**Hand-pulled radiography carriage for large pipe, with control box**

**Who and why**
- Our inspection crews shoot pipe welds with film outside and a gamma source inside.
- They need a carriage that takes the camera to the weld and opens it from a safe distance.
- We build and repair it ourselves: 20 a year.

**Fits and sizes**
- Pipe: 22 inch (559 mm outside), 12.7 mm wall. Must also roll on a flat floor.
- Carriage no longer than 700 mm; control box within 250 x 200 x 200 mm; 40 kg in all.
- Carries a certified shield unit with lock block, used unaltered: 15.5 kg, jacket 100 mm across and 130 long. The source leaves on a line 62 mm below the one where its cable enters. We test with an inert dummy.
- Below the camera, a holder with a 30 mm bore for a beam-limiting insert.

**Exposure**
- Source within 5 mm of the pipe's axis, and within 10 mm of the same place lengthwise.
- Out within 5 s, home within 3 s.
- Goes home by itself at time-out, abort, lost power or a cut control cable.
- Timed from 1 to 999 s, after an audible warning that can be set to 30 s.
- Operator 15 to 30 m away; supply 24 V DC, 2 A.

**Handling**
- One person pulls it through level pipe with 50 N.
- The camera locks with a key and comes off for separate carriage.
- Withstands a 150 N knock on whatever holds the source out, 200 N from a hand leaning on the drive, a 100 N tug on the control cable, and jolts of three times the camera's weight.
- Pipes are damp, with grit and mill scale. The control box stays outside, under cover.

**Cost**
- At most USD 12,000 each without the shield unit, and USD 1,500 for all tooling.

---

**What the pipe and the source ask**

The pipe's inside radius is 266.7 mm. The source must sit on its axis, because dose falls with the square of distance. A source 37 mm low would give the bottom of a girth weld (304/230)² = 1.75 times the dose of the top. At the 5 mm limit the ratio is 1.08.

The shield unit alone weighs 15.5 kg, and the whole camera about 18.5 kg. I estimate 31 kg for the carriage and 3 kg for the control box. If the carriage rocks onto two wheels, each carries about 150 N.

**Standing in a round wall**

Four free wheels, 110 mm across, stand on a 315 mm wheelbase and touch a flat floor 271 mm apart. In the pipe they meet the wall 33° from the bottom. Upright wheels would take 55% of the wheel load sideways (sin 33°). More splay would spread the wheels and steepen the wall under them. I lean them 19.5°, which leaves sin 14° = 24%, and the tyre's full-round crown accepts that angle. The legs' feet clear the wall by about 14 mm.

The frame is 16 mm tube with legs of 25.4 x 12.7 x 2.5 mm rectangular tube, both S355. Each M8 bolt passes a sleeve welded through the round tube, so it clamps solid metal. In the pipe the wheel load is 180 N, acting 46 mm from the leg's wall at the axle: 8.3 N m on a section modulus of 50 mm³, or about 166 MPa. A jolt of three times the camera's weight, caught on two wheels, makes it 2.2 times as much: 364 MPa, above the 355 of S355. The feet need a thicker section at the axle.

Both links of the upper frame stand behind the camera, the nearer one 65 mm behind the lock's key. With a link in front, the camera would leave with about 1 mm to spare under it, which would crush the fingers round its handle. So the upper tubes run 160 mm free from the nearer link to the front legs. The wheel load turns a leg about the lower tube with 12 N m; if the upper tube, 291 mm away, takes it all, it is pushed out with 41 N. That is 6.6 N m on 227 mm³, or 29 MPa, and the tube gives 0.2 mm. At the rear legs' bolt holes it is 140 MPa, even if the welded sleeves carry nothing.

**Bringing the source onto the axis**

The camera's outlet is 189 mm above the floor, and the pipe's axis lies 226 mm above the same level. Raising the whole camera would lift 18.5 kg. Two 35° bends in the guide tube give the 37 mm instead.

The tube is 12 mm with a 2 mm wall. A 150 N knock at the head acts 159 mm from the ferrule: 23.9 N m on 136 mm³ is 176 MPa, against about 205 MPa for stainless 304. A 1 mm wall would see 272 MPa and bend. The port's neck takes 28.5 N m on 211 mm³, or 135 MPa, which leaves about 70 for its tightening.

Sideways, the same knock acts 37 mm above the port's line: 5.6 N m, which can turn the guide in a nut tightened by hand. A 3 mm pin holds it upright. It is soldered into the ferrule in line with the tube's bends, 8.3 mm from the middle, where it takes 670 N, or 95 MPa in shear. Its hole in the port's face is drilled at the top once the port is screwed tight and its thread locker has set.

The guide head is a hollow aluminium casting, 58 mm across, which keeps the tip off the wall. The source stops in its 29 mm hollow, so a few millimetres either way hardly change the dose.

**A camera that lifts off**

The aluminium case holds the shield on a screwed base plate. Bolts from below would be out of reach in a pipe. Two 8 mm dowels locate the camera instead, and a stainless strap pulls it down with 500 N a side. At 12° from upright that is 980 N, against 360 N to hold it at three times its weight upward.

**Out by motor, home by spring**

A motor that drives both ways leaves the source out when power fails. Here the motor pushes the source out through an electromagnetic clutch, and winds up two flat spiral springs. Cutting the clutch's current, for any reason, lets the springs bring the source home.

The cable lies on a drum at 56 mm radius. One turn there holds 352 mm, so the 305 mm stroke needs only a single groove and 312°. The path from store to head is about 297 mm, and the drum has paid out 299 mm when the open switch trips.

**Torque at the drum**

- The gearmotor gives 0.7 N m. Through 15:60 teeth at 95% that is 2.66 N m at the drum; I count on 2.6.
- The springs give 2 x 0.164 x 4 turns = 1.3 N m at home and 1.6 N m when open.
- I estimate 6 N of cable drag. Pushed round 5.6 rad of greased PTFE liner it grows to 12 N at a friction of 0.12, or 18 N at 0.2.
- With the bushes, starting therefore asks 2.1 to 2.4 N m.
- While the source is out, a roller backstop holds 1.6/4 = 0.4 N m; it is rated at 1.7.

One spring alone pulls 0.66/0.056 = 12 N, twice the drag, so a single broken spring doesn't leave the source out.

At 75 rpm the drum turns 112°/s: out in 2.8 s. Homeward, about 1.1 N m is left for the damper, which balances at 37 rpm: 1.4 s.

The drum runs in bronze bushes and the pinion in two 686 ball bearings. Two uprights of 30 x 25 x 3 angle carry the drive. A 200 N hand at the motor's end, 159 mm out, gives each 16 N m on 477 mm³, or 33 MPa of the 235 that S235 bears.

**Making twenty a year**

The tooling limit rules out dies. The camera case would need about 15 kg of block if milled, so it is sand-cast with 6 mm walls and 1° of draft; only foot, seats, holes and threads are machined. The guide head is sand-cast too, since a closed hollow can't be turned in one piece.

Frame members are sawn stock, drilled in jigs and welded or bolted. Tray, links, brackets and control box are laser-cut sheet, with bends no tighter than the sheet's thickness. Shafts and fittings are turned from bar. Gear housing and junction box are milled, because patterns for them wouldn't pay back. Wheels, gearmotor, clutch, springs, damper, ring gear, drive cable, switches and panel parts are bought. The frame is chromed against damp.

**The line back to the operator**

An eight-core cable gives each load and each switch its own pair. At 30 m, 60 m of 0.75 mm² copper is 1.4 Ω and costs the motor 1 V. It ends in an elbow plug with a clamp, on a milled junction box under the motor. No electric cable crosses a moving joint.

Relays handle latch, warning, motor and alarm. If the open switch hasn't tripped after 6 s, a watchdog closes the camera. The home switch holds its relay in, so a broken core or loose plug also lights the exposed lamp. The relays and the watchdog aren't in the model yet: its board is bare, and the circuit must be laid out on it.

**Building it and taking the camera off**

The lower frame is welded first. The uprights' holes and the camera's dowel holes are then drilled in one jig, which lines the drive's conduit up with the camera's inlet. Camera and actuator are built on the bench, the actuator without its springs. The camera goes on its dowels, the actuator on the uprights, and the cable is cranked out to take the source holder. Only then does the spring barrel go on, turned four turns, and the damper on its lid. Legs, upper frame, wheels and guide follow.

To remove the camera, lock it, unscrew the conduit and slide it back, slacken the cable with a 6 mm socket on the drum shaft, release strap and guide, then lift the camera off its dowels and draw it out forward.

**Against the brief**

- Pipe: met, with 14 mm at the legs' feet. Flat floor: not shown. Floor clearance is only 3 mm, under the insert's holder, less the tyres' squeeze; if it drags when loaded, the holder must be shortened.
- Length: met, 611 mm. Control box: met, about 204 x 175 x 181 mm. Mass: to be weighed; I estimate 34 kg, and about 38.5 kg with 30 m of control cable at 0.15 kg a metre, which leaves only 1.5 kg.
- Certified shield unit unaltered: met only if its own drawing has the threads (four M6, and one each of M4, M12 and M16) and two 5.2 mm holes that we use; question to the buyer.
- Source on the axis: met on nominal sizes, within 2 mm, as the pin holds the guide upright, and in this pipe only; other bores put it off centre. Tyre squeeze and the tolerances of welds and bore must still be summed against the 3 mm left. Lengthwise: a few millimetres by calculation, to be tested.
- Out in 2.8 s and home in 1.4 s: both to be tested.
- Self-closing: clutch and springs provide for it; all four cases are to be tested with the dummy once the board's circuit is laid out.
- Timer, 1 to 999 s: met in the bought timer's range. Warning of up to 30 s: to be tested, once the board's circuit is laid out.
- Distance: met with 15 to 30 m of cable. Supply: met when running, 27 W of 48 W; the motor's starting surge is to be measured, and limited if it passes 2 A.
- Pull of 50 N: to be tested; it allows 16% of the carriage's weight, but only 9% with 30 m of control cable trailing, which takes about 22 N at a friction of 0.5.
- Lock: met, as its fork's 3.4 mm gap stops the 6.6 mm ball. Removable camera: to be tested with gloves on; no link crosses its way out, but between the ends of the front legs' upper bolts a hand has only 57 mm. If that is too tight, the upper tubes must stand wider apart.
- Knock of 150 N: met in tube, port and pin; the head's glue, and the nut's grip against a sideways knock, are to be tested. Hand of 200 N: met in the uprights; the tray and channel under them are to be tested. Cable tug: to be tested. Jolts: missed in the legs' feet on two wheels, until they are thickened; the strap pulls hard enough; its lugs and the tray's rim are to be tested.
- Damp and grit: to be tested. The wheel bearings are sealed, because shields alone let in water and fine grit; they drag slightly more.
- Insert holder: missed in use. The place and the 30 mm bore are met, but the shield has no beam port there and the source can't reach it, so it stands empty. Question to the buyer: should it move to the guide head, where the source stops? The guide's strength under the insert would then have to be worked out; the model below has no holder there.
- Cost: not costed, nor is the tooling; quotes for parts, patterns and jigs must be added up before release. Stock sections, two sand castings and bought drive parts serve it.

Two weak spots remain in the drive. At a friction of 0.2 the motor has only 0.2 N m to spare at the start, so the liner must stay greased, and the drag, so far an estimate, must be measured; if it is higher, gearmotor and clutch must be stronger. And the home switch senses the drum, not the source: the operator must still survey the camera with a meter.

design.py (build123d, millimetres) builds the pieces and their assembly, and ends with product, the parts list, where each made piece names the folder of its shop programs. Its other words: bodies: what moves as one, the first standing still; joins: how the copies of a body hold; joints: a tree, each at 0 in the pose drawn; holds_by: the pair that keeps a setting, or hand, or load; stops: copies that meet at the end of a range; couples: gears, screws, belts and cables; followers: pushed along until they touch; rolls: how it runs on the floor; springs: their two ends; cables: drawn only; order: each copy with the way it comes from, and how far; show: about six seconds of the product at work; along: threaded on before the wire is fixed; beside: lies by the product; limp: a chain's hinge; carries: the load of its use; yearly: how many are made in a year; spec: the ratings, loads, sizes and flows of such a product; drives: what moves each axis; tools: tool points with their payload. Part 1 of 4:

FILE: design.py
"""Hand-pulled radiography carriage for large pipe: gamma camera (inert dummy), exposure actuator and timer box."""
from cmath import phase, rect
from functools import cache
from math import acos, asin, atan2, cos, degrees, pi, radians, sin, sqrt, tan

from build123d import *


# ---- Frame: x along the pipe toward the guide head
TUBE_D, TUBE_WALL = 16, 1.5
TUBE_HOLE = 16.2
CAMBER = 19.5
UPPER_Y, UPPER_Z, UPPER_X = 55, 390, (-238, 32)
LOWER_Z, LOWER_X = 116, (-311, 172)
DROP = (UPPER_Z - LOWER_Z) / cos(radians(CAMBER))  # tube to tube, in the plane of the legs
LOWER_Y = UPPER_Y + DROP * sin(radians(CAMBER))
LINK_W, LINK_T, LINK_X = 26, 3, (-161, -230)  # both behind the camera, which leaves forward with a hand on its handle
LEG_W, LEG_T, LEG_WALL, LEG_R = 25.4, 12.7, 2.5, 3.5  # 1 x 1/2 inch tube
LEG_TOP, LEG_FOOT = 12, 25  # beyond the first and the last hole
LEG_TAPER, LEG_STEP, LEG_TIP = 60, 3, 5
FRONT_LEG = (0, 320, 375)  # x of the top bolt; lower bolt and axle along the leg
REAR_LEG = (-142, 291, 341)
FRAME_HOLE, AXLE_HOLE = 8.5, 10.5
CRUSH_D, CRUSH_HOLE = 11, 11.2  # sleeves through the tubes: the bolts clamp solid metal
SHANK_D, SHANK_HOLE, SHANK_L = 12, 12.2, 10.5  # of the sleeve nuts, inside the legs
FRAME_THREAD, FRAME_NUT = 8, (13, 4)  # across flats, height
ANGLE_W, ANGLE_H, ANGLE_T = 30, 25, 3
DECK_Z = 128
BEARER_L = 328
PORT_X = -14  # the middle of camera and collimator
BEARER_X = 91  # from there to the bearers' outer faces
CHANNEL_W, CHANNEL_X = 55, -275
UPRIGHT_L, REAR_UPRIGHT_X = 150, -297
TRAY_X, TRAY_W, TRAY_T, TRAY_R = (-168, 86), 134, 2, 2
TRAY_RIM, TRAY_LIP, TRAY_GAP = 28, 17, 0.3
PEG_D, PEG_L, PEG_UP, PEG_HOLE = 8, 12, 5, 7.98  # two dowels through tray and bearers locate the camera
PEG_X = BEARER_X - ANGLE_W / 2  # from the camera's middle
CLEAR = {3: 3.4, 4: 4.5, 5: 5.5, 6: 6.6}  # clearance holes
PITCH = {2: 0.4, 3: 0.5, 4: 0.7, 5: 0.8, 6: 1, 8: 1.25}
LEAD_IN = 0.4
EDGE_BREAK, STRAP_BREAK = 0.3, 0.2  # the cut edges of tubes, bearers and legs, and of the strap, are broken so far; smaller pieces are tumbled

# ---- Wheels
WHEEL_D, WHEEL_W, RIM_D, HUB_W = 110, 40, 74, 32
WHEEL_BEARING = (10, 26, 8)  # 6000-2RS
SEAT_TIGHT = 0.01  # N7 seats for the outer rings
WHEEL_GAP = 11  # leg to bearing
SPACER_D, SPACER_NOSE, SPACER_BORE, COLLAR_T = 18, 14.5, 10.2, 1.5
SPACER_L = WHEEL_GAP + LEG_T - LEG_WALL
SLEEVE_L = HUB_W - 2 * WHEEL_BEARING[2]
WHEEL_IN = TUBE_D / 2 + LEG_T + WHEEL_GAP + HUB_W / 2

# ---- Collimator: its bracket and sleeve stand empty; girth welds and lengthwise seams are both shot from the guide head
TROUGH_W, TROUGH_T, TROUGH_R, TROUGH_FLAT, TROUGH_SLOPE = 124, 3, 3, 90, 53
TROUGH_Z = 33
TROUGH_TOP, TROUGH_HOLE = 126, 18
TROUGH_BOLT_Y, TROUGH_BOLT_Z = 30, 114
SNOUT_D = 57
SNOUT_L = 30
SNOUT_BORE, SNOUT_PCD, SNOUT_THREAD = 30, 47, 10

# ---- Camera: about the middle of the axis of its round top, where the drive cable comes in
ROD_Z = 251
CASE_L, CASE_W, CASE_EDGE, CASE_BLEND, CASE_DRAFT = 192, 126, 6, 3, 1
CASE_WALL, BASE_T, BASE_THREAD = 6, 6, 12
CASE_FOOT = DECK_Z + TRAY_T + BASE_T - ROD_Z
BASE_SIZE, BASE_R, BASE_PEG = (186, 122), 6, 8.3
BASE_SCREWS = [(x * 85, y * 52) for x in (-1, 1) for y in (-1, 1)]
SHIELD_SCREWS = [(x * 19, y * 19) for x in (-1, 1) for y in (-1, 1)]
BOSS_R, BOSS_H = 7, 24
HANDLE = [(-42, 52, 17, 15), (-42, 64, 14, 12), (-39, 77, 11, 10), (-29, 93, 8.5, 10), (-12, 102, 7, 10), (2, 104, 6, 10), (13, 103, 7, 10),
          (24, 104, 6, 10), (35, 103, 7, 10), (46, 103.5, 6, 10), (58, 102, 7, 10), (74, 97, 8, 10), (86, 86, 9, 10), (91, 72, 10, 10),
          (90, 58, 10, 11), (85, 46, 9.5, 11)]  # x, z, half depth, half width
LOCK_X, LOCK_D, LOCK_TOP, LOCK_SPOT_Z = -69, 28, 72, 61
LOCK_SEAT, LOCK_THREAD, LOCK_STUB, LOCK_SPOT, LOCK_HOLE = 52, 16, 16, 30, 28.5
LOCK_H = LOCK_TOP - LOCK_SEAT
LOCK_SCREW_Z, LOCK_FLAT, KEY_BLADE = 41, 7.4, 19  # a set screw inside the case keeps the barrel in
BOLT_D, FORK_T, FORK_GAP, LOCK_THROW = 8, 4, 3.4, 8  # the fork straddles the holder's wire; on the thicker drive cable it can't latch
STEADY_X, STEADY_ANGLE = (-82, -61), 44  # two screws in the shoulder
STEADY_L, STEADY_HOLE, STEADY_GAP = 16, 5.2, 9  # they peg the lock's steel block
PLATE_SIZE, PLATE_T, PLATE_R, PLATE_AT, PLATE_INSET = (140, 72), 1, 2, (-3, -49), 5
PLATE_SCREWS = [(x * (PLATE_SIZE[0] / 2 - PLATE_INSET), y * (PLATE_SIZE[1] / 2 - PLATE_INSET)) for x in (-1, 1) for y in (-1, 1)]
SEAT_X = CASE_L / 2 - 0.5  # the spot face in the front wall
OUTLET_Z = -62
OUTLET_BOSS, OUTLET_WALL, OUTLET_SEAT = 32, 19, 25
SHIELD_X, SHIELD_D, SHIELD_EDGE, SHIELD_FOOT = (-55, 75), 100, 12, 70
S_BEND = 2 * atan2(-OUTLET_Z, SHIELD_X[1] - SHIELD_X[0])  # the channel is an S, and the source is stored in its middle
S_R = (SHIELD_X[1] - SHIELD_X[0]) / 2 / sin(S_BEND)
BLOCK_X, BLOCK_W, BALL_SEAT_X, BALL_SEAT_D = -88, 32, -76.5, 6.2  # the springs draw the holder's stop ball onto this seat, 1.5 behind the lock's fork
INLET_D, INLET_HOLE, INLET_FLATS, INLET_HEAD, INLET_FLOOR = 16, 16.5, 19, (8.5, 13.5), 4  # from the block's face
INLET_STUB, INLET_STUB_L, INLET_NECK, INLET_RELIEF, INLET_THREAD_L, FINE_PITCH = 12, 7, 10.5, 1.5, 7, 1

# ---- Guide: along its own axis from the seat on the case
PORT_THREAD, PORT_PITCH, PORT_L = 24, 1.5, 22
PORT_STUB, PORT_STUB_L, PORT_BORE, PORT_NECK, PORT_RELIEF = 16, 19, 8, 13.6, 3
FERRULE_D, FERRULE_L, NUT_THREAD_L, SOLDER_BORE = 21, 9, 23, 12.1
GUIDE_PIN, GUIDE_PIN_OUT, GUIDE_PIN_AT = (3, 10), 3, (0, 8.3)  # from ferrule to port: it holds the bent guide upright
GUIDE_PIN_SOLDER, GUIDE_PIN_HOLE, GUIDE_PIN_DEPTH = 3.1, 3.2, 4  # through the ferrule; in the port's face
NUT_D, NUT_L, NUT_LIP, NUT_KNURL, NUT_BORE = 31, 35, 6, 27, 12.5
GUIDE_D, GUIDE_WALL, GUIDE_R, GUIDE_BEND = 12, 2, 30, 35
GUIDE_FEEDS = (43, 46, 75)
GUIDE_RISE = 2 * GUIDE_R * (1 - cos(radians(GUIDE_BEND))) + GUIDE_FEEDS[1] * sin(radians(GUIDE_BEND))
GUIDE_RUN = GUIDE_FEEDS[0] + GUIDE_FEEDS[2] + 2 * GUIDE_R * sin(radians(GUIDE_BEND)) + GUIDE_FEEDS[1] * cos(radians(GUIDE_BEND))
HEAD_L, HEAD_APEX, HEAD_RIDGE, HEAD_R, HEAD_ENDS = 36, 66, 21, 7, (22, 24)
HEAD_WALL, HEAD_BORE = 3.5, 12.1  # the source stops in its hollow
TIP_D, TIP_L, TIP_ON = 19, 12, 6
TIP_THREAD_L, TIP_DEPTH = 7.5, 9.5
CAP_D, CAP_L, CAP_GRIP, CAP_GRIP_L, CAP_STUD, CAP_STUD_L, CAP_EYE = 27, 25, 31, 6, 8, 8, 4
CAP_EYE_Z, CAP_GROOVE = -4.5, (20.5, 21.5)
CAP_DEPTH, CAP_THREAD_L, CAP_SEAL_D, CAP_SEAL_T = 20, 17.5, 22, 4
CAP_AT, CAP_TILT, CAP_TURN = (109, -22, 48), 35, 20
BEAD_D, BEAD_PITCH = 3.2, 4
CHAIN_AT, CHAIN_R, CHAIN_SAG, CHAIN_RISE, CHAIN_TURNS = (90.5, 65), 14.5, 4.5, 3.8, 2  # unwound it has 190 free, and the port is 125 away

# ---- Strap: "out" from the axis of the case's round top, "down" along the strap's ends
STRAP_W, STRAP_T, STRAP_X, STRAP_SPLAY, STRAP_END = 52, 0.8, 8, 12, 56
EYE_T, EYE_TOP, EYE_CURL, EYE_R, BARREL_D, BARREL_L, BARREL_DOWN = 1.5, 43, 250, 5.1, 10, 54, 64
RIVET_X, RIVET_DOWN, RIVET_D, RIVET_HOLE = 17, 49, 3, 3.2
STUD_OUT = CASE_W / 2 + EYE_R
LUG_W, LUG_T, LUG_R, LUG_Z, LUG_DOWN, LUG_PAST = 24, 5, 7.5, 133, 105, 8
LOCK_NUT_H = 3

# ---- Actuator: about the motor's axis; x as the frame's, y up, z toward the motor
MOTOR_X, MOTOR_Z = -252, 189
ROD_Y = ROD_Z - MOTOR_Z
GEARBOX_X, GEARBOX_Y = (-40, TRAY_X[0] - MOTOR_X), (DECK_Z - MOTOR_Z, 75)
BACK_Z, COVER_IN, COVER_T = -17, 10, 4  # the cover lies metal to metal, on flange sealant
COVER_OUT = COVER_IN + COVER_T
REAR_BOLTS, FRONT_BOLTS = [(-28, 66), (-33, -49)], [(75, 44), (74, -49)]
DOWELS, DOWEL_D = [(-28, 52), (78, 52)], 3
DOWEL_DEPTH, DOWEL_HOLE, PIN_PLAY = 8, 2.98, 0.05
MODULE, PINION_TEETH, RING_TEETH, BACKLASH, PINION_Z = 1, 15, 60, 0.1, (3.5, 9)
RING_D, RING_Z, RING_TIP, RING_TIGHT = 74, (2.5, 8.5), 0.7, 0.08  # a stock internal gear with shortened tips
DRUM_R, DRUM_TURN = 56, 312  # to the cable's middle; the switch trips 6 degrees sooner and the bends take up 5 mm, so the source stops under the head's crest
DRUM_AT = (sqrt((MODULE * (RING_TEETH - PINION_TEETH) / 2) ** 2 - (ROD_Y - DRUM_R) ** 2), ROD_Y - DRUM_R)
POCKET_D, DRUM_D, GROOVE_D, GROOVE_W = 118.4, 115.6, 107.6, 4.3
LINER_T, LINER_W, LINER_FROM, LINER_WRAP = 1, 18, 92, 332  # a greased strip on the pocket's wall keeps the pushed cable in its groove
LINER_TAB, LINER_HOLE = 3, 3.3  # a square tab at the end that the cable drags it toward
RIM_BORE, RIM_TOP, DRUM_FOOT, WEB_TOP, DRUM_BORE = 105, 3, -5, 1, 10
CAM_R, CAM_LIFT, CAM_NOSE = 40, 1.4, 10  # its lobe holds each switch from 6 degrees before the end to 6 beyond it
DRUM_BUSH, ARBOR_BUSH, END_FLOAT, SEAT_PRESS = (6.03, 8, 3, 12, 2), (16.03, 22, 13, 28, 3), 0.2, 0.03  # ISO 2795, bored E7
FLOOR_Z = DRUM_FOOT - END_FLOAT - ARBOR_BUSH[4]
STOP_R, STOP_ANGLE, STOP_D, STOP_HOLE, STOP_L, BUFFER_D, BUFFER_L = 46, -114, 4, 3.98, 12, 7, 6
STOP_SLOT_W, STOP_SLOT_Z, OVERRUN = 8, -12, (12, 4)  # past home, past open; a drum that has lost its holder runs on and frees the home switch
ARBOR_D, SLIT_W, SLIT_FLOOR, SLIT_MOUTH = 16, 2, 3.7, 2.5
TAIL_FLATS, TAIL_FREE, TAIL_HOLE = 6, 10, 8  # the hexagon's free end takes a crank or a 6 mm socket, to wind the source home by hand
SPRING_W, SPRING_T, SPRING_COILS, SPRING_GAP, SPRING_ANGLE = 15, 0.6, 17, 0.25, 45  # two springs, side by side and half a turn apart
TANG_R, SPRING_EYE, NOTCH_D, NOTCH_R = 1.2, 5.2, 5.5, 34
DIVIDER = (16.5, 63.5, 0.5)
CUP_D, CUP_BORE, CUP_FLOOR, CUP_PILOT, CUP_PCD = 80, 64, 8, 22.05, 72  # the springs' barrel, on the housing's back
CUP_FLATS, CUP_STEP = 61, 4.5  # its foot lies between the uprights
CUP_LID_T, CUP_SPIGOT, CUP_PLAY, CUP_THREAD = 5, 2, 0.1, 7
DAMPER_D, DAMPER_T, DAMPER_EARS, DAMPER_EAR_T = 47, 10, 56, 1.6
DRIVE_CABLE_D, CABLE_WAY, ANCHOR_D, ACCESS_THREAD = 4, 5, 2, 5  # the anchor screw goes in through the floor, which then keeps it from backing out
CONDUIT_D = 10
CONDUIT_BORE, CONDUIT_L, CONDUIT_PILOT, CONDUIT_THREAD_TO, CONDUIT_KNURL = 6.5, 67, (8.6, 4), 11, (13, 26)
CONDUIT_HOLE, CONDUIT_ROOM = 11.5, 29  # unscrewed, it slides back 24 into the housing and bares the cable's ball
WIPER = (9.7, 16, 3)  # felt
NIPPLE_L, CABLE_LINK, CABLE_LINKS, BALL_END_L, BALL_END_D = 8, 14.5, 28, 8, 3.4  # one flexible cable, drawn in jointed lengths
HOLDER_D, HOLDER_LINK, HOLDER_LINKS = 3, 12, (1, 7)  # its flexible wire likewise, behind and before the length with the stop ball
HOLDER_BEAD, STOP_BALL_D, BEAD_AT = 5.8, 6.6, 8.5  # beads centre the wire in the channel; the largest is the stop ball
CONNECTOR_D, CONNECTOR_L, CONNECTOR_LIP, CAPSULE_D, CAPSULE_L = 5.6, 12.5, 3, 5, 12
LINK_BEND = 30
BALL_HOME = PORT_X + BALL_SEAT_X + sqrt(STOP_BALL_D ** 2 - BALL_SEAT_D ** 2) / 2
BALL_FROM_TAIL = NIPPLE_L + CABLE_LINKS * CABLE_LINK + BALL_END_L + CONNECTOR_L + HOLDER_LINKS[0] * HOLDER_LINK + BEAD_AT
ANCHOR_ANGLE = (BALL_FROM_TAIL - BALL_HOME + MOTOR_X + DRUM_AT[0]) / CABLE_LINK * 2 * degrees(asin(CABLE_LINK / 2 / DRUM_R))  # wound on, with the ball on its seat
SWITCH_SIZE, SWITCH_PITCH, SWITCH_PRESS, SWITCH_SPARE = (10, 20, 6.4), 9.5, 1.2, 1  # subminiature microswitch; it trips at 0.5
SWITCH_NOSE = SWITCH_SIZE[0] / 2 + SWITCH_SPARE
SWITCH_R = CAM_R + CAM_LIFT + SWITCH_NOSE
WIRE_R, WIRE_ANGLE, WIRE_HOLE = 51, -112, 10  # between the two switches, which hang under the cover
SWITCH_ANGLES = [WIRE_ANGLE + s * (360 - DRUM_TURN) / 2 for s in (-1, 1)]  # home, open
FOOT_SQ, FOOT_T, FOOT_SCREW = 52, 6, 20  # clutch housing: flange on the cover
TOP_SQ, TOP_Z, TOP_SCREW = 48, (45, 52), 19  # flange for the motor
FLANGE_R, NECK_D = 4, 43
SPIGOT_D, SPIGOT_PLAY, CLUTCH_Z, BEARING_LAND = 24, 0.05, 24, 11
FIELD_D, FIELD_Z, CLUTCH_BORE, ROTOR_ROOM = 36, 39.4, 36.05, 35  # the field sits on a shoulder
CLUTCH_FACE, AIR_GAP, FEELER_TURN = 33, 0.2, -110  # the rotor is set on a feeler strip, through a plugged hole
SHAFT_BEARING = (6, 13, 5)  # 686-2Z
SHAFT_D, SHAFT_PLAY, SHAFT_SHOULDER, SHAFT_END, SHAFT_FLAT = 6, 0.02, 8, 32.5, 2.5
CLUTCH_HOLES, CLUTCH_HOLE_D, KEY_TURN = (27, 36.2, 42), 4, -80  # a key reaches both set screws from the rear; the third takes the leads
LEAD_SLEEVE = (3, 4)  # silicone, bore and outside
MOTOR_D, MOTOR_END, MOTOR_PLUG, MOTOR_PAD = 42, 142, 22, (20, 29)
BACKSTOP = (6.05, 10, 12)  # roller clutch HF0612, 1.7 N m, in the gearhead's nose
JBOX_X, JBOX_Y, JBOX_Z, LID_T, LID_R = (-24, 28), (GEARBOX_Y[0], -28), 61, 3, 1
JBOX_MID = (sum(JBOX_X) / 2, sum(JBOX_Y) / 2)
JBOX_SIZE = (JBOX_X[1] - JBOX_X[0], JBOX_Y[1] - JBOX_Y[0])
JBOX_ROOM, JBOX_R, JBOX_THREAD = (36, 27), 6.5, 9
JBOX_SCREWS = [(JBOX_MID[0] + k * 22, JBOX_MID[1] - k * 7.5) for k in (-1, 1)]
LID_SCREWS = [(JBOX_MID[0] + x * 22, JBOX_MID[1] + y * 12.5) for x in (-1, 1) for y in (-1, 1)]
LEAD_HOLES, LEAD_HOLE_D = (CLUTCH_HOLES[2], 54.5), 3.8
SOCKET_AT, SOCKET_SQ, SOCKET_HOLE = (-1, -46), 24, 14.5
SOCKET_SCREWS = [(SOCKET_AT[0] + x * 9, SOCKET_AT[1] + y * 9) for x in (-1, 1) for y in (-1, 1)]
PLUG_RUN, PLUG_R, PLUG_ARM, CABLE_D = 38, 18, 42, 10

# ---- Timer box: x to the right, y back from the front rim; panels about their middles
BOX_AT, BOX_TURN = (-168, -356, 0), 35
BOX_W, BOX_H, BOX_D, BOX_T, BOX_R = 204, 140, 135, 1.5, 1.5
FEET_D, FEET_H, FEET = 20, 8, [(x * 78, y) for x in (-1, 1) for y in (32, 108)]
RECESS, PANEL_T, PANEL_R = 5, 1.5, 1.5
PANEL_SIZE = (BOX_W - 2 * BOX_T - 1, BOX_H - 2 * BOX_T - 1)
PANEL_SCREW_X, PANEL_SCREW_Y = 71, 62
PANEL_SCREWS = [(x * PANEL_SCREW_X, y * PANEL_SCREW_Y) for x in (-1, 1) for y in (-1, 1)]
RAIL_L, RAIL_W, RAIL_T = 170, 12, 5
RAIL_HOLE = BOX_H / 2 - BOX_T - PANEL_SCREW_Y
GRIP_D, GRIP_SPAN, GRIP_R, GRIP_POST, GRIP_WASHER = 9, 96, 15, 12, 1.6
GRIP_HOLES = [(s * GRIP_SPAN / 2, BOX_D / 2) for s in (-1, 1)]
GRIP_THREAD, ACCESS_D = 9, 10
TIMER_AT, BEZEL = (0, 13), (65, 70)
TIMER_BODY, TIMER_CUTOUT, TIMER_DEPTH = (58, 58), (58.4, 58.4), 70
WINDOW, DIGITS_X = (54, 30), (-6, 7.5, 21)
ROW_Y, LAMP_X, LAMP_PITCH = -43, 82, 45
LAMPS = [(LAMP_X, ROW_Y + k * LAMP_PITCH) for k in (2, 1, 0)]  # exposed, activated, power
START_AT, ABORT_AT, DELAY_AT, TOGGLE_AT = [(x, ROW_Y) for x in (-83, -44, -5, 37)]
START_PRESS = 2
PANEL_HOLES = [*[(p, 14.2) for p in (*LAMPS, START_AT)], (ABORT_AT, 7.2), (DELAY_AT, 10.2), (TOGGLE_AT, 12.2)]
GLAND_AT, JACK_AT, FUSE_AT, SOUNDER_AT = (10, -42), (-75, -42), (-45, -42), (80, 20)
BACK_HOLES = [(GLAND_AT, 16.2), (JACK_AT, 8.2), (FUSE_AT, 12.2), (SOUNDER_AT, 22.3)]
BOARD_SIZE, BOARD_T, BOARD_Y, BOARD_LIFT, STANDOFF_D = (120, 70), 1.6, 12, 8, 4.2
BOARD_HOLES = [(x * 55, y * 30) for x in (-1, 1) for y in (-1, 1)]
HEADERS = {"buttons": (-44, -29, 5), "crawler": (-20, -29, 8), "delay": (14, -29, 3), "supply": (27, -28.5, 2),
           "lamps": (42, 2, 6), "timer": (-4, 29, 4), "sounder": (-44, 29, 2)}  # pin 1, pins; no two plugs are alike, so no lead fits another's header
HEADER_PITCH = {**dict.fromkeys(HEADERS, 2.5), "supply": 3.96, "crawler": 3.5}  # JST XH; JST VH; Phoenix MC screw plug, to 1.5 mm2
CORES = ("motor +", "clutch -", "clutch +", "motor -", "home -", "home +", "open +", "open -")  # the same poles at header, plug and socket

UP = (Align.CENTER, Align.CENTER, Align.MIN)
CUT = Mode.SUBTRACT
SIDES = (-1, 1)
UNDERSIDE = Plane((0, 0, 0), (1, 0, 0), (0, 0, -1))


# ---- Features

def rounds(d, z0, z1, places=((0, 0),), mode=Mode.ADD, on=Plane.XY):
    """Cylinders or holes from z0 to z1, square to a plane."""
    with Locations(*[on.location * Pos(x, y, min(z0, z1)) for x, y in places]):
        Cylinder(d / 2, abs(z1 - z0), align=UP, mode=mode)


def block(xs, ys, zs, mode=Mode.ADD):
    with Locations((sum(xs) / 2, sum(ys) / 2, sum(zs) / 2)):
        Box(*(abs(b - a) for a, b in (xs, ys, zs)), mode=mode)


def outline(corners):
    """A sketch through corners (x, y) or (x, y, radius)."""
    with BuildSketch(mode=Mode.PRIVATE) as sketch:
        Polygon(*[c[:2] for c in corners], align=None)
        for x, y, radius in (c for c in corners if len(c) > 2 and c[2]):
            fillet(sketch.vertices().sort_by_distance((x, y, 0))[0], radius)
    return sketch.sketch


def oblong(size, radius=0, at=(0, 0)):
    return [(at[0] + x * size[0] / 2, at[1] + y * size[1] / 2, radius) for x, y in ((-1, -1), (1, -1), (1, 1), (-1, 1))]


def prism(corners, z0, z1, mode=Mode.ADD, on=Plane.XY):
    extrude(on.offset(z0) * outline(corners), z1 - z0, dir=on.z_dir, mode=mode)


def spun(section, mode=Mode.ADD, on=Plane.XY):
    """Revolves a half section (radius, height) about the plane's normal."""
    revolve(on.location * (Plane.XZ * outline(section)), Axis(on.origin, on.z_dir), mode=mode)


def hexagon(flats, z0, z1, mode=Mode.ADD):
    prism([(flats / sqrt(3) * cos(k * pi / 3), flats / sqrt(3) * sin(k * pi / 3)) for k in range(6)], z0, z1, mode)


def sunk(size, places, on):
    """Countersunk holes for ISO 10642, down from a plane."""
    with Locations(*[on.location * Pos(x, y) for x, y in places]):
        CounterSinkHole(CLEAR[size] / 2, 1.12 * size, 8, 90)


def lead_in(d, places=((0, 0),), on=Plane.XY):
    """Chamfers the mouths of holes that go down from a plane."""
    with Locations(*[on.location * Pos(x, y, -LEAD_IN) for x, y in places]):
        Cone(d / 2, d / 2 + LEAD_IN, LEAD_IN, align=UP, mode=CUT)


def folded(line, t, r):
    """The section of a strip: line is one face, the metal lies to its left, r is the inside radius."""
    ways = [atan2(b[1] - a[1], b[0] - a[0]) for a, b in zip(line, line[1:])]
    near, far = [], []
    for (x, y), come, go in zip(line, ways[:1] + ways, ways + ways[-1:]):
        turn = (go - come + pi) % (2 * pi) - pi
        reach, way = t / cos(turn / 2), come + turn / 2
        radii = (0, 0) if not turn else (r + t, r) if turn > 0 else (r, r + t)
        near.append((x, y, radii[0]))
        far.append((x - reach * sin(way), y + reach * cos(way), radii[1]))
    return near + far[::-1]


def gear(teeth, z0, z1, mode=Mode.ADD, out=1, deep=1.25, backlash=BACKLASH):
    """Involute teeth, 20 degrees, the first along x; cut away, they are the gaps of an internal gear."""
    pitch = MODULE * teeth / 2
    base, tip, root = pitch * cos(radians(20)), pitch + out * MODULE, pitch - deep * MODULE
    involute = lambda r: tan(acos(base / r)) - acos(base / r)
    half = lambda r: (pi * MODULE - backlash) / 4 / pitch + involute(pitch) - involute(max(r, base))
    with BuildSketch(mode=Mode.PRIVATE) as sketch:
        with BuildLine():
            for k in range(teeth):
                at = lambda r, side, k=k: (r * cos(k * 2 * pi / teeth + side * half(r)), r * sin(k * 2 * pi / teeth + side * half(r)))
                for side in SIDES:
                    if root < base:
                        Line(at(root, side), at(base, side))
                    ThreePointArc(at(max(root, base), side), at(pitch, side), at(tip, side))
                RadiusArc(at(tip, -1), at(tip, 1), -tip)
                RadiusArc(at(root, 1), at(root, -1, k + 1), -root)
        make_face()
    extrude(Plane.XY.offset(z0) * sketch.sketch, z1 - z0, dir=(0, 0, 1), mode=mode)


def polar(r, angle, about=(0, 0)):
    return about[0] + r * cos(radians(angle)), about[1] + r * sin(radians(angle))


def tube_section(bore, d, length):
    return [(bore / 2, 0), (d / 2, 0), (d / 2, length), (bore / 2, length)]


# ---- Frame

def leg_x(leg, along):
    """The x of a point so far down a leg."""
    return leg[0] + along * sqrt(1 - (DROP / leg[1]) ** 2) * (1 if leg is FRONT_LEG else -1)


UPPER_HOLES = [leg[0] for leg in (REAR_LEG, FRONT_LEG)]
LOWER_HOLES = [leg_x(leg, leg[1]) for leg in (REAR_LEG, FRONT_LEG)]


def frame_tube(ends, holes):
    with BuildPart() as tube:
        rounds(TUBE_D, *ends, on=Plane.YZ)
        rounds(TUBE_D - 2 * TUBE_WALL, *ends, mode=CUT, on=Plane.YZ)
        rounds(CRUSH_HOLE, -TUBE_D, TUBE_D, [(x, 0) for x in holes], CUT)
        for end in (Plane((ends[0], 0, 0), z_dir=(-1, 0, 0)), Plane.YZ.offset(ends[1])):
            lead_in(TUBE_D - 2 * TUBE_WALL, on=end)
    return tube.part


def make_crush_sleeve():
    return ring(FRAME_HOLE, CRUSH_D, TUBE_D)


def make_upper_tube():
    return frame_tube(UPPER_X, UPPER_HOLES)


def make_lower_tube():
    return frame_tube(LOWER_X, LOWER_HOLES)


def make_cross_link():
    with BuildPart() as link:
        with BuildSketch():
            SlotCenterToCenter(2 * UPPER_Y, LINK_W)
        extrude(amount=LINK_T)
        rounds(TUBE_HOLE, 0, LINK_T, [(s * UPPER_Y, 0) for s in SIDES], CUT)
    return link.part


def frame_leg(leg):
    """The outer face lies on z = 0; the foot is thinned from the wheel's side."""
    _, lower, axle = leg
    end = axle + LEG_FOOT
    with BuildPart() as part:
        prism(oblong((LEG_W, LEG_T), LEG_R, (0, -LEG_T / 2)), -LEG_TOP, end, on=Plane.YZ)
        prism(oblong((LEG_W - 2 * LEG_WALL, LEG_T - 2 * LEG_WALL), LEG_R - LEG_WALL, (0, -LEG_T / 2)), -LEG_TOP, end, CUT, Plane.YZ)
        prism([(end - LEG_TAPER, -LEG_T - 1), (end, -LEG_T - 1), (end, -LEG_TIP), (end - LEG_TAPER, LEG_STEP - LEG_T)], -LEG_W, LEG_W, CUT, Plane.XZ)
        rounds(FRAME_HOLE, -LEG_T, 0, [(0, 0), (lower, 0)], CUT)
        rounds(SHANK_HOLE, -LEG_T, -LEG_WALL, [(0, 0), (lower, 0)], CUT)
        rounds(AXLE_HOLE, -LEG_T, 0, [(axle, 0)], CUT)
    return part.part


SLEEVE_NUT_CHAMFER = [(FRAME_NUT[0] / 2 - 0.1, FRAME_NUT[1]), (FRAME_NUT[0] / 2 + 1.6, FRAME_NUT[1] - 1)]


def make_sleeve_nut():
    """Its shank passes the leg's inner wall and bears on the outer one."""
    with BuildPart() as part:
        hexagon(FRAME_NUT[0], 0, FRAME_NUT[1])
        spun([*SLEEVE_NUT_CHAMFER, (SLEEVE_NUT_CHAMFER[1][0], FRAME_NUT[1])], CUT)
        spun([(0, 0), (SHANK_D / 2, 0), (SHANK_D / 2, LEAD_IN - SHANK_L), (SHANK_D / 2 - LEAD_IN, -SHANK_L), (0, -SHANK_L)])
        rounds(FRAME_THREAD, -SHANK_L, FRAME_NUT[1], mode=CUT)
    return part.part


def make_front_leg():
    return frame_leg(FRONT_LEG)


def make_rear_leg():
    return frame_leg(REAR_LEG)


def angle_section(w, h, t):
    return [(0, 0), (w, 0), (w, t), (t, t), (t, h), (0, h)]


def make_bearer():
    """The wide flange carries the tray; z points down."""
    with BuildPart() as bearer:
        prism(angle_section(ANGLE_W, ANGLE_H, ANGLE_T), -BEARER_L / 2, BEARER_L / 2, on=Plane.YZ)
        rounds(TUBE_HOLE, -ANGLE_T, 0, [(s * LOWER_Y, DECK_Z - LOWER_Z) for s in SIDES], CUT, Plane.XZ)
        lead_in(TUBE_HOLE, [(s * LOWER_Y, DECK_Z - LOWER_Z) for s in SIDES], Plane.XZ)
        rounds(CLEAR[6], -ANGLE_T, 0, [(s * TROUGH_BOLT_Y, DECK_Z - TROUGH_BOLT_Z) for s in SIDES], CUT, Plane.XZ)
        rounds(PEG_HOLE, 0, ANGLE_T, [(0, BEARER_X - PEG_X)], CUT)
    return bearer.part


def make_actuator_bearer():
    with BuildPart() as bearer:
        block((-BEARER_L / 2, BEARER_L / 2), (-CHANNEL_W / 2, CHANNEL_W / 2), (0, ANGLE_H))
        block((-BEARER_L / 2, BEARER_L / 2), (ANGLE_T - CHANNEL_W / 2, CHANNEL_W / 2 - ANGLE_T), (ANGLE_T, ANGLE_H), CUT)
        rounds(TUBE_HOLE, -CHANNEL_W, CHANNEL_W, [(s * LOWER_Y, DECK_Z - LOWER_Z) for s in SIDES], CUT, Plane.XZ)
        lead_in(TUBE_HOLE, [(s * LOWER_Y, DECK_Z - LOWER_Z) for s in SIDES], Plane.XZ.offset(CHANNEL_W / 2))
    return bearer.part


# Holes of the uprights: from the heel, and along the bar
REAR_UPRIGHT_HOLES = [(MOTOR_X + x - REAR_UPRIGHT_X, y - GEARBOX_Y[0]) for x, y in REAR_BOLTS]
FRONT_UPRIGHT_HOLES = [(GEARBOX_X[1] - x, UPRIGHT_L - y + GEARBOX_Y[0]) for x, y in FRONT_BOLTS]


def upright(holes):
    with BuildPart() as part:
        prism(angle_section(ANGLE_W, ANGLE_H, ANGLE_T), 0, UPRIGHT_L)
        rounds(CLEAR[6], -ANGLE_T, 0, holes, CUT, Plane.XZ)
    return part.part


def make_rear_upright():
    return upright(REAR_UPRIGHT_HOLES)


def make_front_upright():
    return upright(FRONT_UPRIGHT_HOLES)


PEGS = [(PORT_X + s * PEG_X, 0) for s in SIDES]


def make_tray():
    bend, half = TRAY_R + TRAY_T, TRAY_W / 2
    x0, x1 = TRAY_X
    with BuildPart() as tray:
        prism(folded([(-half, TRAY_RIM), (-half, 0), (half, 0), (half, TRAY_RIM)], TRAY_T, TRAY_R), x0 + bend, x1 - bend, on=Plane.YZ)
        prism(folded([(x0, TRAY_RIM), (x0, 0), (x1, 0), (x1, TRAY_LIP)], TRAY_T, TRAY_R), bend - half, half - bend, on=Plane.XZ)
        for s in SIDES:  # the rims run on to shut the corners
            block(TRAY_X, (s * half, s * (half - TRAY_T)), (bend + 1, TRAY_RIM))
        for x, rim in ((x0, TRAY_RIM), (x1 - TRAY_T, TRAY_LIP)):
            block((x, x + TRAY_T), (TRAY_T + TRAY_GAP - half, half - TRAY_T - TRAY_GAP), (bend + 1, rim))
        rounds(PEG_HOLE, 0, TRAY_T, PEGS, CUT)
    return tray.part


def on_strap(out, down):
    """y and z of a point beside the strap's end, from the axis of the case's top."""
    a = radians(STRAP_SPLAY)
    return out * cos(a) + down * sin(a), out * sin(a) - down * cos(a)


LUG_HOLE = on_strap(STUD_OUT, LUG_DOWN)
LUG_KNEE = (TRAY_W / 2 + LUG_T, LUG_HOLE[1] - (LUG_HOLE[0] - TRAY_W / 2 - LUG_T) * tan(radians(STRAP_SPLAY)))
LUG_LINE = [(LUG_KNEE[0], LUG_Z - ROD_Z), LUG_KNEE, on_strap(STUD_OUT + LUG_PAST, LUG_DOWN)]


def make_strap_lug():
    with BuildPart() as lug:
        prism(folded(LUG_LINE, LUG_T, LUG_R), -LUG_W / 2, LUG_W / 2, on=Plane.YZ)
        rounds(CLEAR[6], -LUG_DOWN - 1, LUG_T + 1 - LUG_DOWN, [(0, STUD_OUT)], CUT, Plane.XY.rotated((STRAP_SPLAY, 0, 0)))
    return lug.part


# ---- Wheels

def make_tyre():
    crown = WHEEL_W / 2
    with BuildPart() as tyre:
        Torus(WHEEL_D / 2 - crown, crown)
        Cylinder(RIM_D / 2, 2 * WHEEL_W, mode=CUT)
    return tyre.part


def make_wheel_hub():
    seat, rim, face = (WHEEL_BEARING[1] - SEAT_TIGHT) / 2, RIM_D / 2, HUB_W / 2
    side = [(seat - 2, SLEEVE_L / 2), (seat, SLEEVE_L / 2), (seat, face - 0.5), (seat + 0.5, face), (17, face), (18, face - 2.5), (19, face - 1),
            (24, face - 1, 2), (26, 7, 1), (30, 7, 1), (32, 20, 1), (rim, 19.9)]
    with BuildPart() as hub:
        spun(side + [(c[0], -c[1], *c[2:]) for c in side[::-1]])
    return hub.part


SPACER_SECTION = [(SPACER_BORE / 2, 0), (SPACER_D / 2 - 0.5, 0), (SPACER_D / 2, 0.5), (SPACER_D / 2, SPACER_L - 4),
                  (SPACER_NOSE / 2, SPACER_L - 2), (SPACER_NOSE / 2, SPACER_L), (SPACER_BORE / 2, SPACER_L)]


def make_axle_spacer():
    with BuildPart() as spacer:
        spun(SPACER_SECTION)
    return spacer.part


def make_bearing_sleeve():
    return ring(SPACER_BORE, SPACER_NOSE, SLEEVE_L)


def make_axle_collar():
    return ring(SPACER_BORE, SPACER_NOSE, COLLAR_T)


# ---- Collimator

TROUGH_HALF = BEARER_X + TROUGH_T
TROUGH_KNEE = (TROUGH_HALF - TROUGH_FLAT / 2) * tan(radians(TROUGH_SLOPE))
TROUGH_LINE = [(-TROUGH_HALF, TROUGH_TOP - TROUGH_Z), (-TROUGH_HALF, TROUGH_KNEE), (-TROUGH_FLAT / 2, 0),
               (TROUGH_FLAT / 2, 0), (TROUGH_HALF, TROUGH_KNEE), (TROUGH_HALF, TROUGH_TOP - TROUGH_Z)]
SNOUT_SCREWS = [(SNOUT_PCD / 2 * sin(radians(a)), SNOUT_PCD / 2 * cos(radians(a))) for a in (0, 120, 240)]


def make_collimator_bracket():
    with BuildPart() as trough:
        prism(folded(TROUGH_LINE, TROUGH_T, TROUGH_R), -TROUGH_W / 2, TROUGH_W / 2, on=Plane.XZ)
        rounds(CLEAR[6], -TROUGH_HALF, TROUGH_HALF, [(s * TROUGH_BOLT_Y, TROUGH_BOLT_Z - TROUGH_Z) for s in SIDES], CUT, Plane.YZ)
        rounds(TROUGH_HOLE, 0, TROUGH_T, mode=CUT)
        sunk(3, SNOUT_SCREWS, Plane.XY.offset(TROUGH_T))
    return trough.part


def tapped(size, depth, places, on=Plane.XY):
    """Blind threads down from a plane, on a tap drill that goes three pitches further."""
    rounds(size, -depth, 0, places, CUT, on)
    rounds(size - PITCH[size], -depth - 3 * PITCH[size], 0, places, CUT, on)


def make_collimator_sleeve():
    r, bore = SNOUT_D / 2, SNOUT_BORE / 2
    with BuildPart() as sleeve:
        spun([(bore, -SNOUT_L), (r - 1, -SNOUT_L), (r, 1 - SNOUT_L), (r, 0), (bore, 0)])
        tapped(3, SNOUT_THREAD, SNOUT_SCREWS)
    return sleeve.part


# ---- Camera

BLOCK_FACE = Plane((BLOCK_X, 0, 0), (0, 1, 0), (-1, 0, 0))
FRONT_SEAT = Plane((SEAT_X, 0, OUTLET_Z), (0, 1, 0), (1, 0, 0))
PLATE_SEAT = Plane((PLATE_AT[0], -CASE_W / 2, PLATE_AT[1]), (1, 0, 0), (0, -1, 0))
FOOT_SEAT = UNDERSIDE.offset(-CASE_FOOT)
SHOULDER = Plane(Rot(STEADY_ANGLE, 0, 0) * Pos(0, 0, CASE_W / 2))


def case_form(inset, foot):
    """The round-topped body, drawn from a parting at y = 0."""
    r, end = CASE_W / 2 - inset, CASE_L / 2 - inset
    lean = CASE_W * tan(radians(CASE_DRAFT))
    with BuildPart(mode=Mode.PRIVATE) as form:
        with BuildSketch(Plane.YZ):
            with BuildLine():
                Polyline((r, 0), (r, foot), (-r, foot), (-r, 0))
                ThreePointArc((-r, 0), (0, r), (r, 0))
            make_face()
        extrude(amount=CASE_L, both=True)
        prism([(end, 0), (end - lean, CASE_W), (lean - end, CASE_W), (-end, 0), (lean - end, -CASE_W), (end - lean, -CASE_W)], foot - 1, CASE_W, Mode.INTERSECT)
        fillet([e for e in form.edges() if abs(e.center().X) > end - lean and e.center().Z > foot + 1 and abs(e.center().Y) > 1], max(CASE_EDGE - inset, 3))
    return form.part


def case_handle():
    """Oval in section, with three finger hollows underneath."""
    with BuildPart(mode=Mode.PRIVATE) as handle:
        for k, (x, z, depth, width) in enumerate(HANDLE):
            a, b = HANDLE[max(k - 1, 0)], HANDLE[min(k + 1, len(HANDLE) - 1)]
            along = Vector(b[0] - a[0], 0, b[1] - a[1])
            with BuildSketch(Plane((x, 0, z), Vector(0, 1, 0).cross(along), along)):
                Circle(depth)
                scale(by=(1, width / depth, 1))
        loft()
    return handle.part


@cache
def case_room(foot=CASE_FOOT - 1):
    """The hollow, less the screw bosses and the pad behind the port."""
    with BuildPart(mode=Mode.PRIVATE) as room:
        add(case_form(CASE_WALL, foot))
        for x, y in BASE_SCREWS:
            size = 2 * BOSS_R + 10
            prism(oblong((size, size), BOSS_R, (x + 5 * x / abs(x), y + 5 * y / abs(y))), foot, CASE_FOOT + BOSS_H, CUT)
            fillet([e for e in room.edges(Select.NEW) if e.center().Z > foot + 0.1], CASE_BLEND - 1)
        pad = OUTLET_BOSS / 2
        spun([(0, -OUTLET_WALL), (pad - 3, -OUTLET_WALL, 2), (pad + 3, -CASE_WALL - 0.5, CASE_BLEND), (pad + 12, -5), (0, -5)], CUT, FRONT_SEAT)
    return room.part


@cache
def case_outside(foot=CASE_FOOT):
    with BuildPart(mode=Mode.PRIVATE) as outside:
        add(case_form(0, foot))
        add(case_handle())
        fillet([e for e in outside.edges(Select.NEW) if abs(e.center().Y) < CASE_W / 4], CASE_BLEND)
    return outside.part


def make_camera_case():
    """Open at the foot, where the shield goes in on the base plate."""
    with BuildPart() as case:
        add(case_outside())
        add(case_room(), mode=CUT)
        tapped(5, BASE_THREAD, BASE_SCREWS, FOOT_SEAT)
        rounds(LOCK_SPOT, LOCK_SPOT_Z, LOCK_SPOT_Z + 40, [(LOCK_X, 0)], CUT)
        rounds(LOCK_HOLE, LOCK_SEAT, LOCK_SPOT_Z, [(LOCK_X, 0)], CUT)
        rounds(INLET_HOLE, 0, INLET_HEAD[0], mode=CUT, on=BLOCK_FACE)
        rounds(OUTLET_SEAT, 0, 2, mode=CUT, on=FRONT_SEAT)
        rounds(PORT_STUB, -OUTLET_WALL - 1, 0, mode=CUT, on=FRONT_SEAT)
        rounds(4, -CASE_WALL - 1, 0, PLATE_SCREWS, CUT, PLATE_SEAT)
        rounds(5, -CASE_WALL - 2, 1, [(x, 0) for x in STEADY_X], CUT, SHOULDER)
    return case.part


def make_base_plate():
    """z = 0 is the underside."""
    with BuildPart() as plate:
        prism(oblong(BASE_SIZE, BASE_R), 0, BASE_T)
        rounds(BASE_PEG, 0, BASE_T, [(s * PEG_X, 0) for s in SIDES], CUT)
        lead_in(BASE_PEG, [(s * PEG_X, 0) for s in SIDES], UNDERSIDE)
        sunk(5, BASE_SCREWS, UNDERSIDE)
        sunk(6, SHIELD_SCREWS, UNDERSIDE)
    return plate.part


def make_data_plate():
    with BuildPart() as plate:
        prism(oblong(PLATE_SIZE, PLATE_R), 0, PLATE_T)
        rounds(CLEAR[4], 0, PLATE_T, PLATE_SCREWS, CUT)
    return plate.part


def make_shield():
    """A certified unit, drawn by its jacket and its passages, with the steel block that carries lock and inlet"""
    (x0, x1), r, half = SHIELD_X, SHIELD_D / 2, BLOCK_W / 2
    with BuildPart() as shield:
        spun([(0, x0), (r, x0, SHIELD_EDGE), (r, x1, SHIELD_EDGE), (0, x1)], on=Plane(Pos(0, 0, OUTLET_Z / 2) * Plane.YZ.location))
        rounds(SHIELD_FOOT, CASE_FOOT, OUTLET_Z / 2)
        block((BLOCK_X, x0 + SHIELD_EDGE), (-half, half), (-half, LOCK_SEAT))
        prism([(BLOCK_X + 1, -6), (x0, -6), (x0, 6), (BLOCK_X + 1, 6)], half - CASE_W / 2, -STEADY_GAP, on=SHOULDER)
        with BuildLine() as channel:
            middle = ((x0 + x1) / 2, 0, OUTLET_Z / 2)
            Line((BALL_SEAT_X, 0, 0), (x0, 0, 0))
            TangentArc((x0, 0, 0), middle, tangent=(1, 0, 0))
            TangentArc((x1, 0, OUTLET_Z), middle, tangent=(-1, 0, 0))
        with BuildSketch(Plane.YZ.offset(BALL_SEAT_X)):
            Circle(PORT_BORE / 2)
        sweep(path=channel.wire(), mode=CUT)
        rounds(BALL_SEAT_D, BLOCK_X, BALL_SEAT_X, mode=CUT, on=Plane.YZ)
        rounds(INLET_STUB, -INLET_STUB_L - 1.5, 0, mode=CUT, on=BLOCK_FACE)
        rounds(LOCK_THREAD, LOCK_SEAT - LOCK_STUB - 2, LOCK_SEAT, [(LOCK_X, 0)], CUT)
        rounds(BOLT_D + 0.2, -PORT_BORE / 2 - 1, LOCK_SEAT, [(LOCK_X, 0)], CUT)
        rounds(4, -half, 0, [(LOCK_X, LOCK_SCREW_Z)], CUT, Plane.XZ)
        rounds(6, -14, 0, SHIELD_SCREWS, CUT, FOOT_SEAT)
        rounds(STEADY_HOLE, -STEADY_L - 2, 0, [(x, 0) for x in STEADY_X], CUT, SHOULDER)
    return shield.part


INLET_STUB_SECTION = [(INLET_STUB / 2 - 0.7, -INLET_STUB_L), (INLET_STUB / 2, 0.7 - INLET_STUB_L), (INLET_STUB / 2, -INLET_RELIEF)]
INLET_CHAMFER = [(INLET_FLATS / 2 - 0.1, INLET_HEAD[1]), (INLET_FLATS / 2 + 2, INLET_HEAD[1] - 1.2)]


def make_inlet():
    """Passes the case's rear wall, screws into the lock's block and takes the conduit."""
    top = INLET_HEAD[1]
    with BuildPart() as inlet:
        hexagon(INLET_FLATS, *INLET_HEAD)
        spun([*INLET_CHAMFER, (INLET_CHAMFER[1][0], top)], CUT)
        spun([(0, -INLET_STUB_L), *INLET_STUB_SECTION, (INLET_NECK / 2, -INLET_RELIEF), (INLET_NECK / 2, 0), (INLET_D / 2, 0), (INLET_D / 2, top), (0, top)])
        rounds(CONDUIT_BORE, -INLET_STUB_L, top, mode=CUT)
        rounds(CONDUIT_D - FINE_PITCH, INLET_FLOOR, top, mode=CUT)
        rounds(CONDUIT_D, top - INLET_THREAD_L, top, mode=CUT)
    return inlet.part


def make_lock_barrel():
    """z = 0 is its seat on the block."""
    r, bolt, collar = LOCK_D / 2, BOLT_D / 2 + 0.05, LOCK_H - 4
    with BuildPart() as barrel:
        spun([(bolt, -LOCK_STUB), (LOCK_THREAD / 2, -LOCK_STUB), (LOCK_THREAD / 2, 0), (r, 0), (r, LOCK_H - 0.6), (r - 0.6, LOCK_H), (6.05, LOCK_H), (6.05, collar),
              (7, collar), (7, collar - 3 - LOCK_THROW), (6.05, collar - 3 - LOCK_THROW), (6.05, -LOCK_THROW - 0.5), (bolt, -LOCK_THROW - 0.5)])
        block((-r, r), (LOCK_FLAT, r), [LOCK_SCREW_Z - LOCK_SEAT + s * 2.2 for s in SIDES], CUT)
    return barrel.part


def make_lock_plunger():
    """It slides without turning, and springs back unless it is pushed right home."""
    r, tip, collar = BOLT_D / 2, PORT_BORE / 2 + 0.5 - LOCK_SEAT, LOCK_H - 4
    with BuildPart() as plunger:
        spun([(0, tip), (r, tip), (r, 0), (6, 0), (6, collar - 3), (6.9, collar - 3), (6.9, collar), (6, collar), (6, LOCK_H), (0, LOCK_H)])
        block((-3.5, 3.5), (-1, 1), (LOCK_H - KEY_BLADE, LOCK_H), CUT)
        block((-r, r), (-FORK_GAP / 2, FORK_GAP / 2), (tip, tip + LOCK_THROW - 2), CUT)
        for s in SIDES:
            block((s * FORK_T / 2, s * r), (-r, r), (tip, tip + LOCK_THROW), CUT)
    return plunger.part


def make_key():
    half = [(3.5, -KEY_BLADE), (3.5, 15), (7, 17), (9.5, 24, 2), (9.5, 30, 2), (5, 32), (4, 37, 3)]
    with BuildPart() as key:
        prism(half + [(-c[0], *c[1:]) for c in half[::-1]], -1, 1, on=Plane.XZ)
        rounds(3.5, -1, 1, [(0, 33)], CUT, Plane.XZ)
        for z in (-1, 0.7):  # a sunk panel in each face of the bow
            prism(oblong((12, 10), 1.5, (0, 24.5)), z, z + 0.3, CUT, Plane.XZ)
    return key.part


# ---- Drive cable and source holder: each length lies along z, from one joint to the next

def strand(d, length, end=None):
    """Its ends are coned, so that it can bend against its neighbours."""
    cone = d / 2 * tan(radians(LINK_BEND / 2 + 2))
    spun([(0, 0), (d / 2, cone), *(end or [(d / 2, length - cone)]), (0, length)])

def make_cable_nipple():
    with BuildPart() as nipple:
        strand(DRIVE_CABLE_D, NIPPLE_L)
        rounds(ANCHOR_D + PIN_PLAY, -DRIVE_CABLE_D, DRIVE_CABLE_D, [(0, NIPPLE_L / 2)], CUT, Plane.XZ)
    return nipple.part


def make_drive_cable():
    """Waisted, so that a straight length lies on the groove's floor as the bent cable does"""
    middle, floor = sqrt(DRUM_R ** 2 - (CABLE_LINK / 2) ** 2), GROOVE_D / 2 + 0.1
    with BuildPart() as cable:
        strand(DRIVE_CABLE_D, CABLE_LINK)
        with Locations((0, 0, CABLE_LINK / 2)):
            Torus(middle, floor, mode=CUT)
    return cable.part


def make_cable_ball():
    neck = BALL_END_L - CONNECTOR_LIP - 1.5
    with BuildPart() as end:
        strand(DRIVE_CABLE_D, BALL_END_L, [(DRIVE_CABLE_D / 2, neck - 1), (1, neck), (1, BALL_END_L)])
        with Locations((0, 0, BALL_END_L)):
            Sphere(BALL_END_D / 2)
    return end.part


def make_holder_connector():
    """The cable's ball enters a keyhole from below; the spring pin that keeps it there is left out"""
    r, seat = CONNECTOR_D / 2, BALL_END_D / 2 + 0.04
    with BuildPart() as connector:
        spun([(0, -CONNECTOR_LIP), (r - 0.8, -CONNECTOR_LIP), (r, 0.8 - CONNECTOR_LIP), (r, CONNECTOR_L / 2), (HOLDER_D / 2, CONNECTOR_L - 0.5), (0, CONNECTOR_L)])
        Sphere(seat, mode=CUT)
        rounds(2 * seat, 0, r, mode=CUT, on=Plane.YZ)
        block((-r, r), (-1.1, 1.1), (-CONNECTOR_LIP, 0), CUT)
    return connector.part


def beaded(d):
    with BuildPart() as wire:
        strand(HOLDER_D, HOLDER_LINK)
        with Locations((0, 0, BEAD_AT)):
            Sphere(d / 2)
    return wire.part


def make_holder_wire():
    return beaded(HOLDER_BEAD)


def make_stop_ball():
    return beaded(STOP_BALL_D)


def make_dummy_capsule():
    with BuildPart() as capsule:
        strand(CAPSULE_D, CAPSULE_L, [(CAPSULE_D / 2, CAPSULE_L, 2)])
    return capsule.part


# ---- Guide

PORT_SECTION = [(PORT_BORE / 2, -PORT_STUB_L), (PORT_STUB / 2 - 1, -PORT_STUB_L), (PORT_STUB / 2, 1 - PORT_STUB_L), (PORT_STUB / 2, -PORT_RELIEF), (PORT_NECK / 2, -PORT_RELIEF),
                (PORT_NECK / 2, 0), (PORT_THREAD / 2, 0), (PORT_THREAD / 2, PORT_L - 1), (PORT_THREAD / 2 - 1, PORT_L), (PORT_BORE / 2, PORT_L)]


def make_outlet_port():
    with BuildPart() as port:
        spun(PORT_SECTION)
        hexagon(PORT_BORE, -PORT_STUB_L, PORT_L, CUT)  # for a hexagon key
        rounds(GUIDE_PIN_HOLE, PORT_L - GUIDE_PIN_DEPTH, PORT_L, [GUIDE_PIN_AT], CUT)  # drilled once the port is tight in the case
    return port.part


def make_ferrule():
    r = FERRULE_D / 2
    with BuildPart() as ferrule:
        spun([(SOLDER_BORE / 2, 0), (r - 0.5, 0), (r, 0.5), (r, FERRULE_L), (SOLDER_BORE / 2, FERRULE_L)])
        rounds(GUIDE_PIN_SOLDER, 0, FERRULE_L, [GUIDE_PIN_AT], CUT)
    return ferrule.part


def make_coupling_nut():
    r, core, depth = NUT_D / 2, (PORT_THREAD - PORT_PITCH) / 2, NUT_L - NUT_LIP
    with BuildPart() as nut:
        spun([(PORT_THREAD / 2, 0), (r - 0.5, 0), (r, 0.5), (r, NUT_KNURL), (r - 1, NUT_KNURL), (r - 1, NUT_KNURL + 1), (r, NUT_KNURL + 1), (r, NUT_L - 1), (r - 1, NUT_L),
              (NUT_BORE / 2, NUT_L), (NUT_BORE / 2, depth), (core, depth), (core, NUT_THREAD_L), (PORT_THREAD / 2, NUT_THREAD_L)])
    return nut.part


def bent_rod(steps, radius, d, bore=0):
    """From the origin along x: a straight, then (bend, straight) in turn, in the plane of x and z."""
    with BuildPart(mode=Mode.PRIVATE) as rod:
        with BuildLine() as path:
            at, way = Vector(steps[0], 0), Vector(1, 0)
            Line((0, 0), at)
            for angle, feed in zip(steps[1::2], steps[2::2]):
                end = at + way.rotate(Axis.Y, -angle / 2) * 2 * radius * sin(radians(abs(angle) / 2))
                TangentArc(at, end, tangent=way)
                way = way.rotate(Axis.Y, -angle)
                at = end + way * feed
                Line(end, at)
        with BuildSketch(Plane.YZ):
            Circle(d / 2)
            if bore:
                Circle(bore / 2, mode=CUT)
        sweep(path=path.wire())
    return rod.part


def make_guide_tube():
    return bent_rod((GUIDE_FEEDS[0], GUIDE_BEND, GUIDE_FEEDS[1], -GUIDE_BEND, GUIDE_FEEDS[2]), GUIDE_R, GUIDE_D, GUIDE_D - 2 * GUIDE_WALL)


HEAD_SKIN = [(HEAD_ENDS[0] / 2, 0), (HEAD_APEX / 2, HEAD_RIDGE, HEAD_R), (HEAD_ENDS[1] / 2, HEAD_L)]
HEAD_SECTION = [(0, 0), *HEAD_SKIN, (0, HEAD_L)]
HEAD_ROOM = folded([corner[:2] for corner in HEAD_SECTION], HEAD_WALL, HEAD_R - HEAD_WALL)[len(HEAD_SECTION):]


def make_guide_head():
    """A light shell that keeps the tip off the pipe's wall and lets the beam out all round."""
    with BuildPart() as head:
        spun(HEAD_SECTION)
        spun(HEAD_ROOM, CUT)
        rounds(HEAD_BORE, 0, HEAD_L, mode=CUT)
    return head.part


def make_guide_tip():
    """Shuts the tube; it is unscrewed to flush the bore."""
    r = TIP_D / 2
    with BuildPart() as tip:
        spun([(0, 0), (r, 0), (r, TIP_L - 1), (r - 1, TIP_L), (0, TIP_L)])
        rounds(GUIDE_D - FINE_PITCH, 0, TIP_DEPTH, mode=CUT)
        rounds(GUIDE_D, 0, TIP_THREAD_L, mode=CUT)
    return tip.part


def make_port_cap():
    r, grip, core = CAP_D / 2, CAP_GRIP / 2, (PORT_THREAD - PORT_PITCH) / 2
    with BuildPart() as cap:
        spun([(0, -CAP_STUD_L), (CAP_STUD / 2 - 0.5, -CAP_STUD_L), (CAP_STUD / 2, 0.5 - CAP_STUD_L), (CAP_STUD / 2, 0), (grip - 0.5, 0), (grip, 0.5), (grip, CAP_GRIP_L),
              (r, CAP_GRIP_L), (r, CAP_L - 0.5), (r - 0.5, CAP_L), (PORT_THREAD / 2, CAP_L), (PORT_THREAD / 2, CAP_L - CAP_THREAD_L),
              (core, CAP_L - CAP_THREAD_L), (core, CAP_L - CAP_DEPTH), (0, CAP_L - CAP_DEPTH)])
        spun([(r - 0.5, CAP_GROOVE[0]), (r, CAP_GROOVE[0]), (r, CAP_GROOVE[1]), (r - 0.5, CAP_GROOVE[1])], CUT)
        rounds(CAP_EYE, -CAP_STUD, CAP_STUD, [(0, CAP_EYE_Z)], CUT, Plane.XZ)
    return cap.part


def make_cap_seal():
    """The port's face meets it before the cap's thread runs out."""
    with BuildPart() as seal:
        rounds(CAP_SEAL_D, 0, CAP_SEAL_T)
    return seal.part


CAP_PLACE = Pos(CAP_AT) * Rot(0, 0, CAP_TURN) * Rot(0, 180 - CAP_TILT, 0)
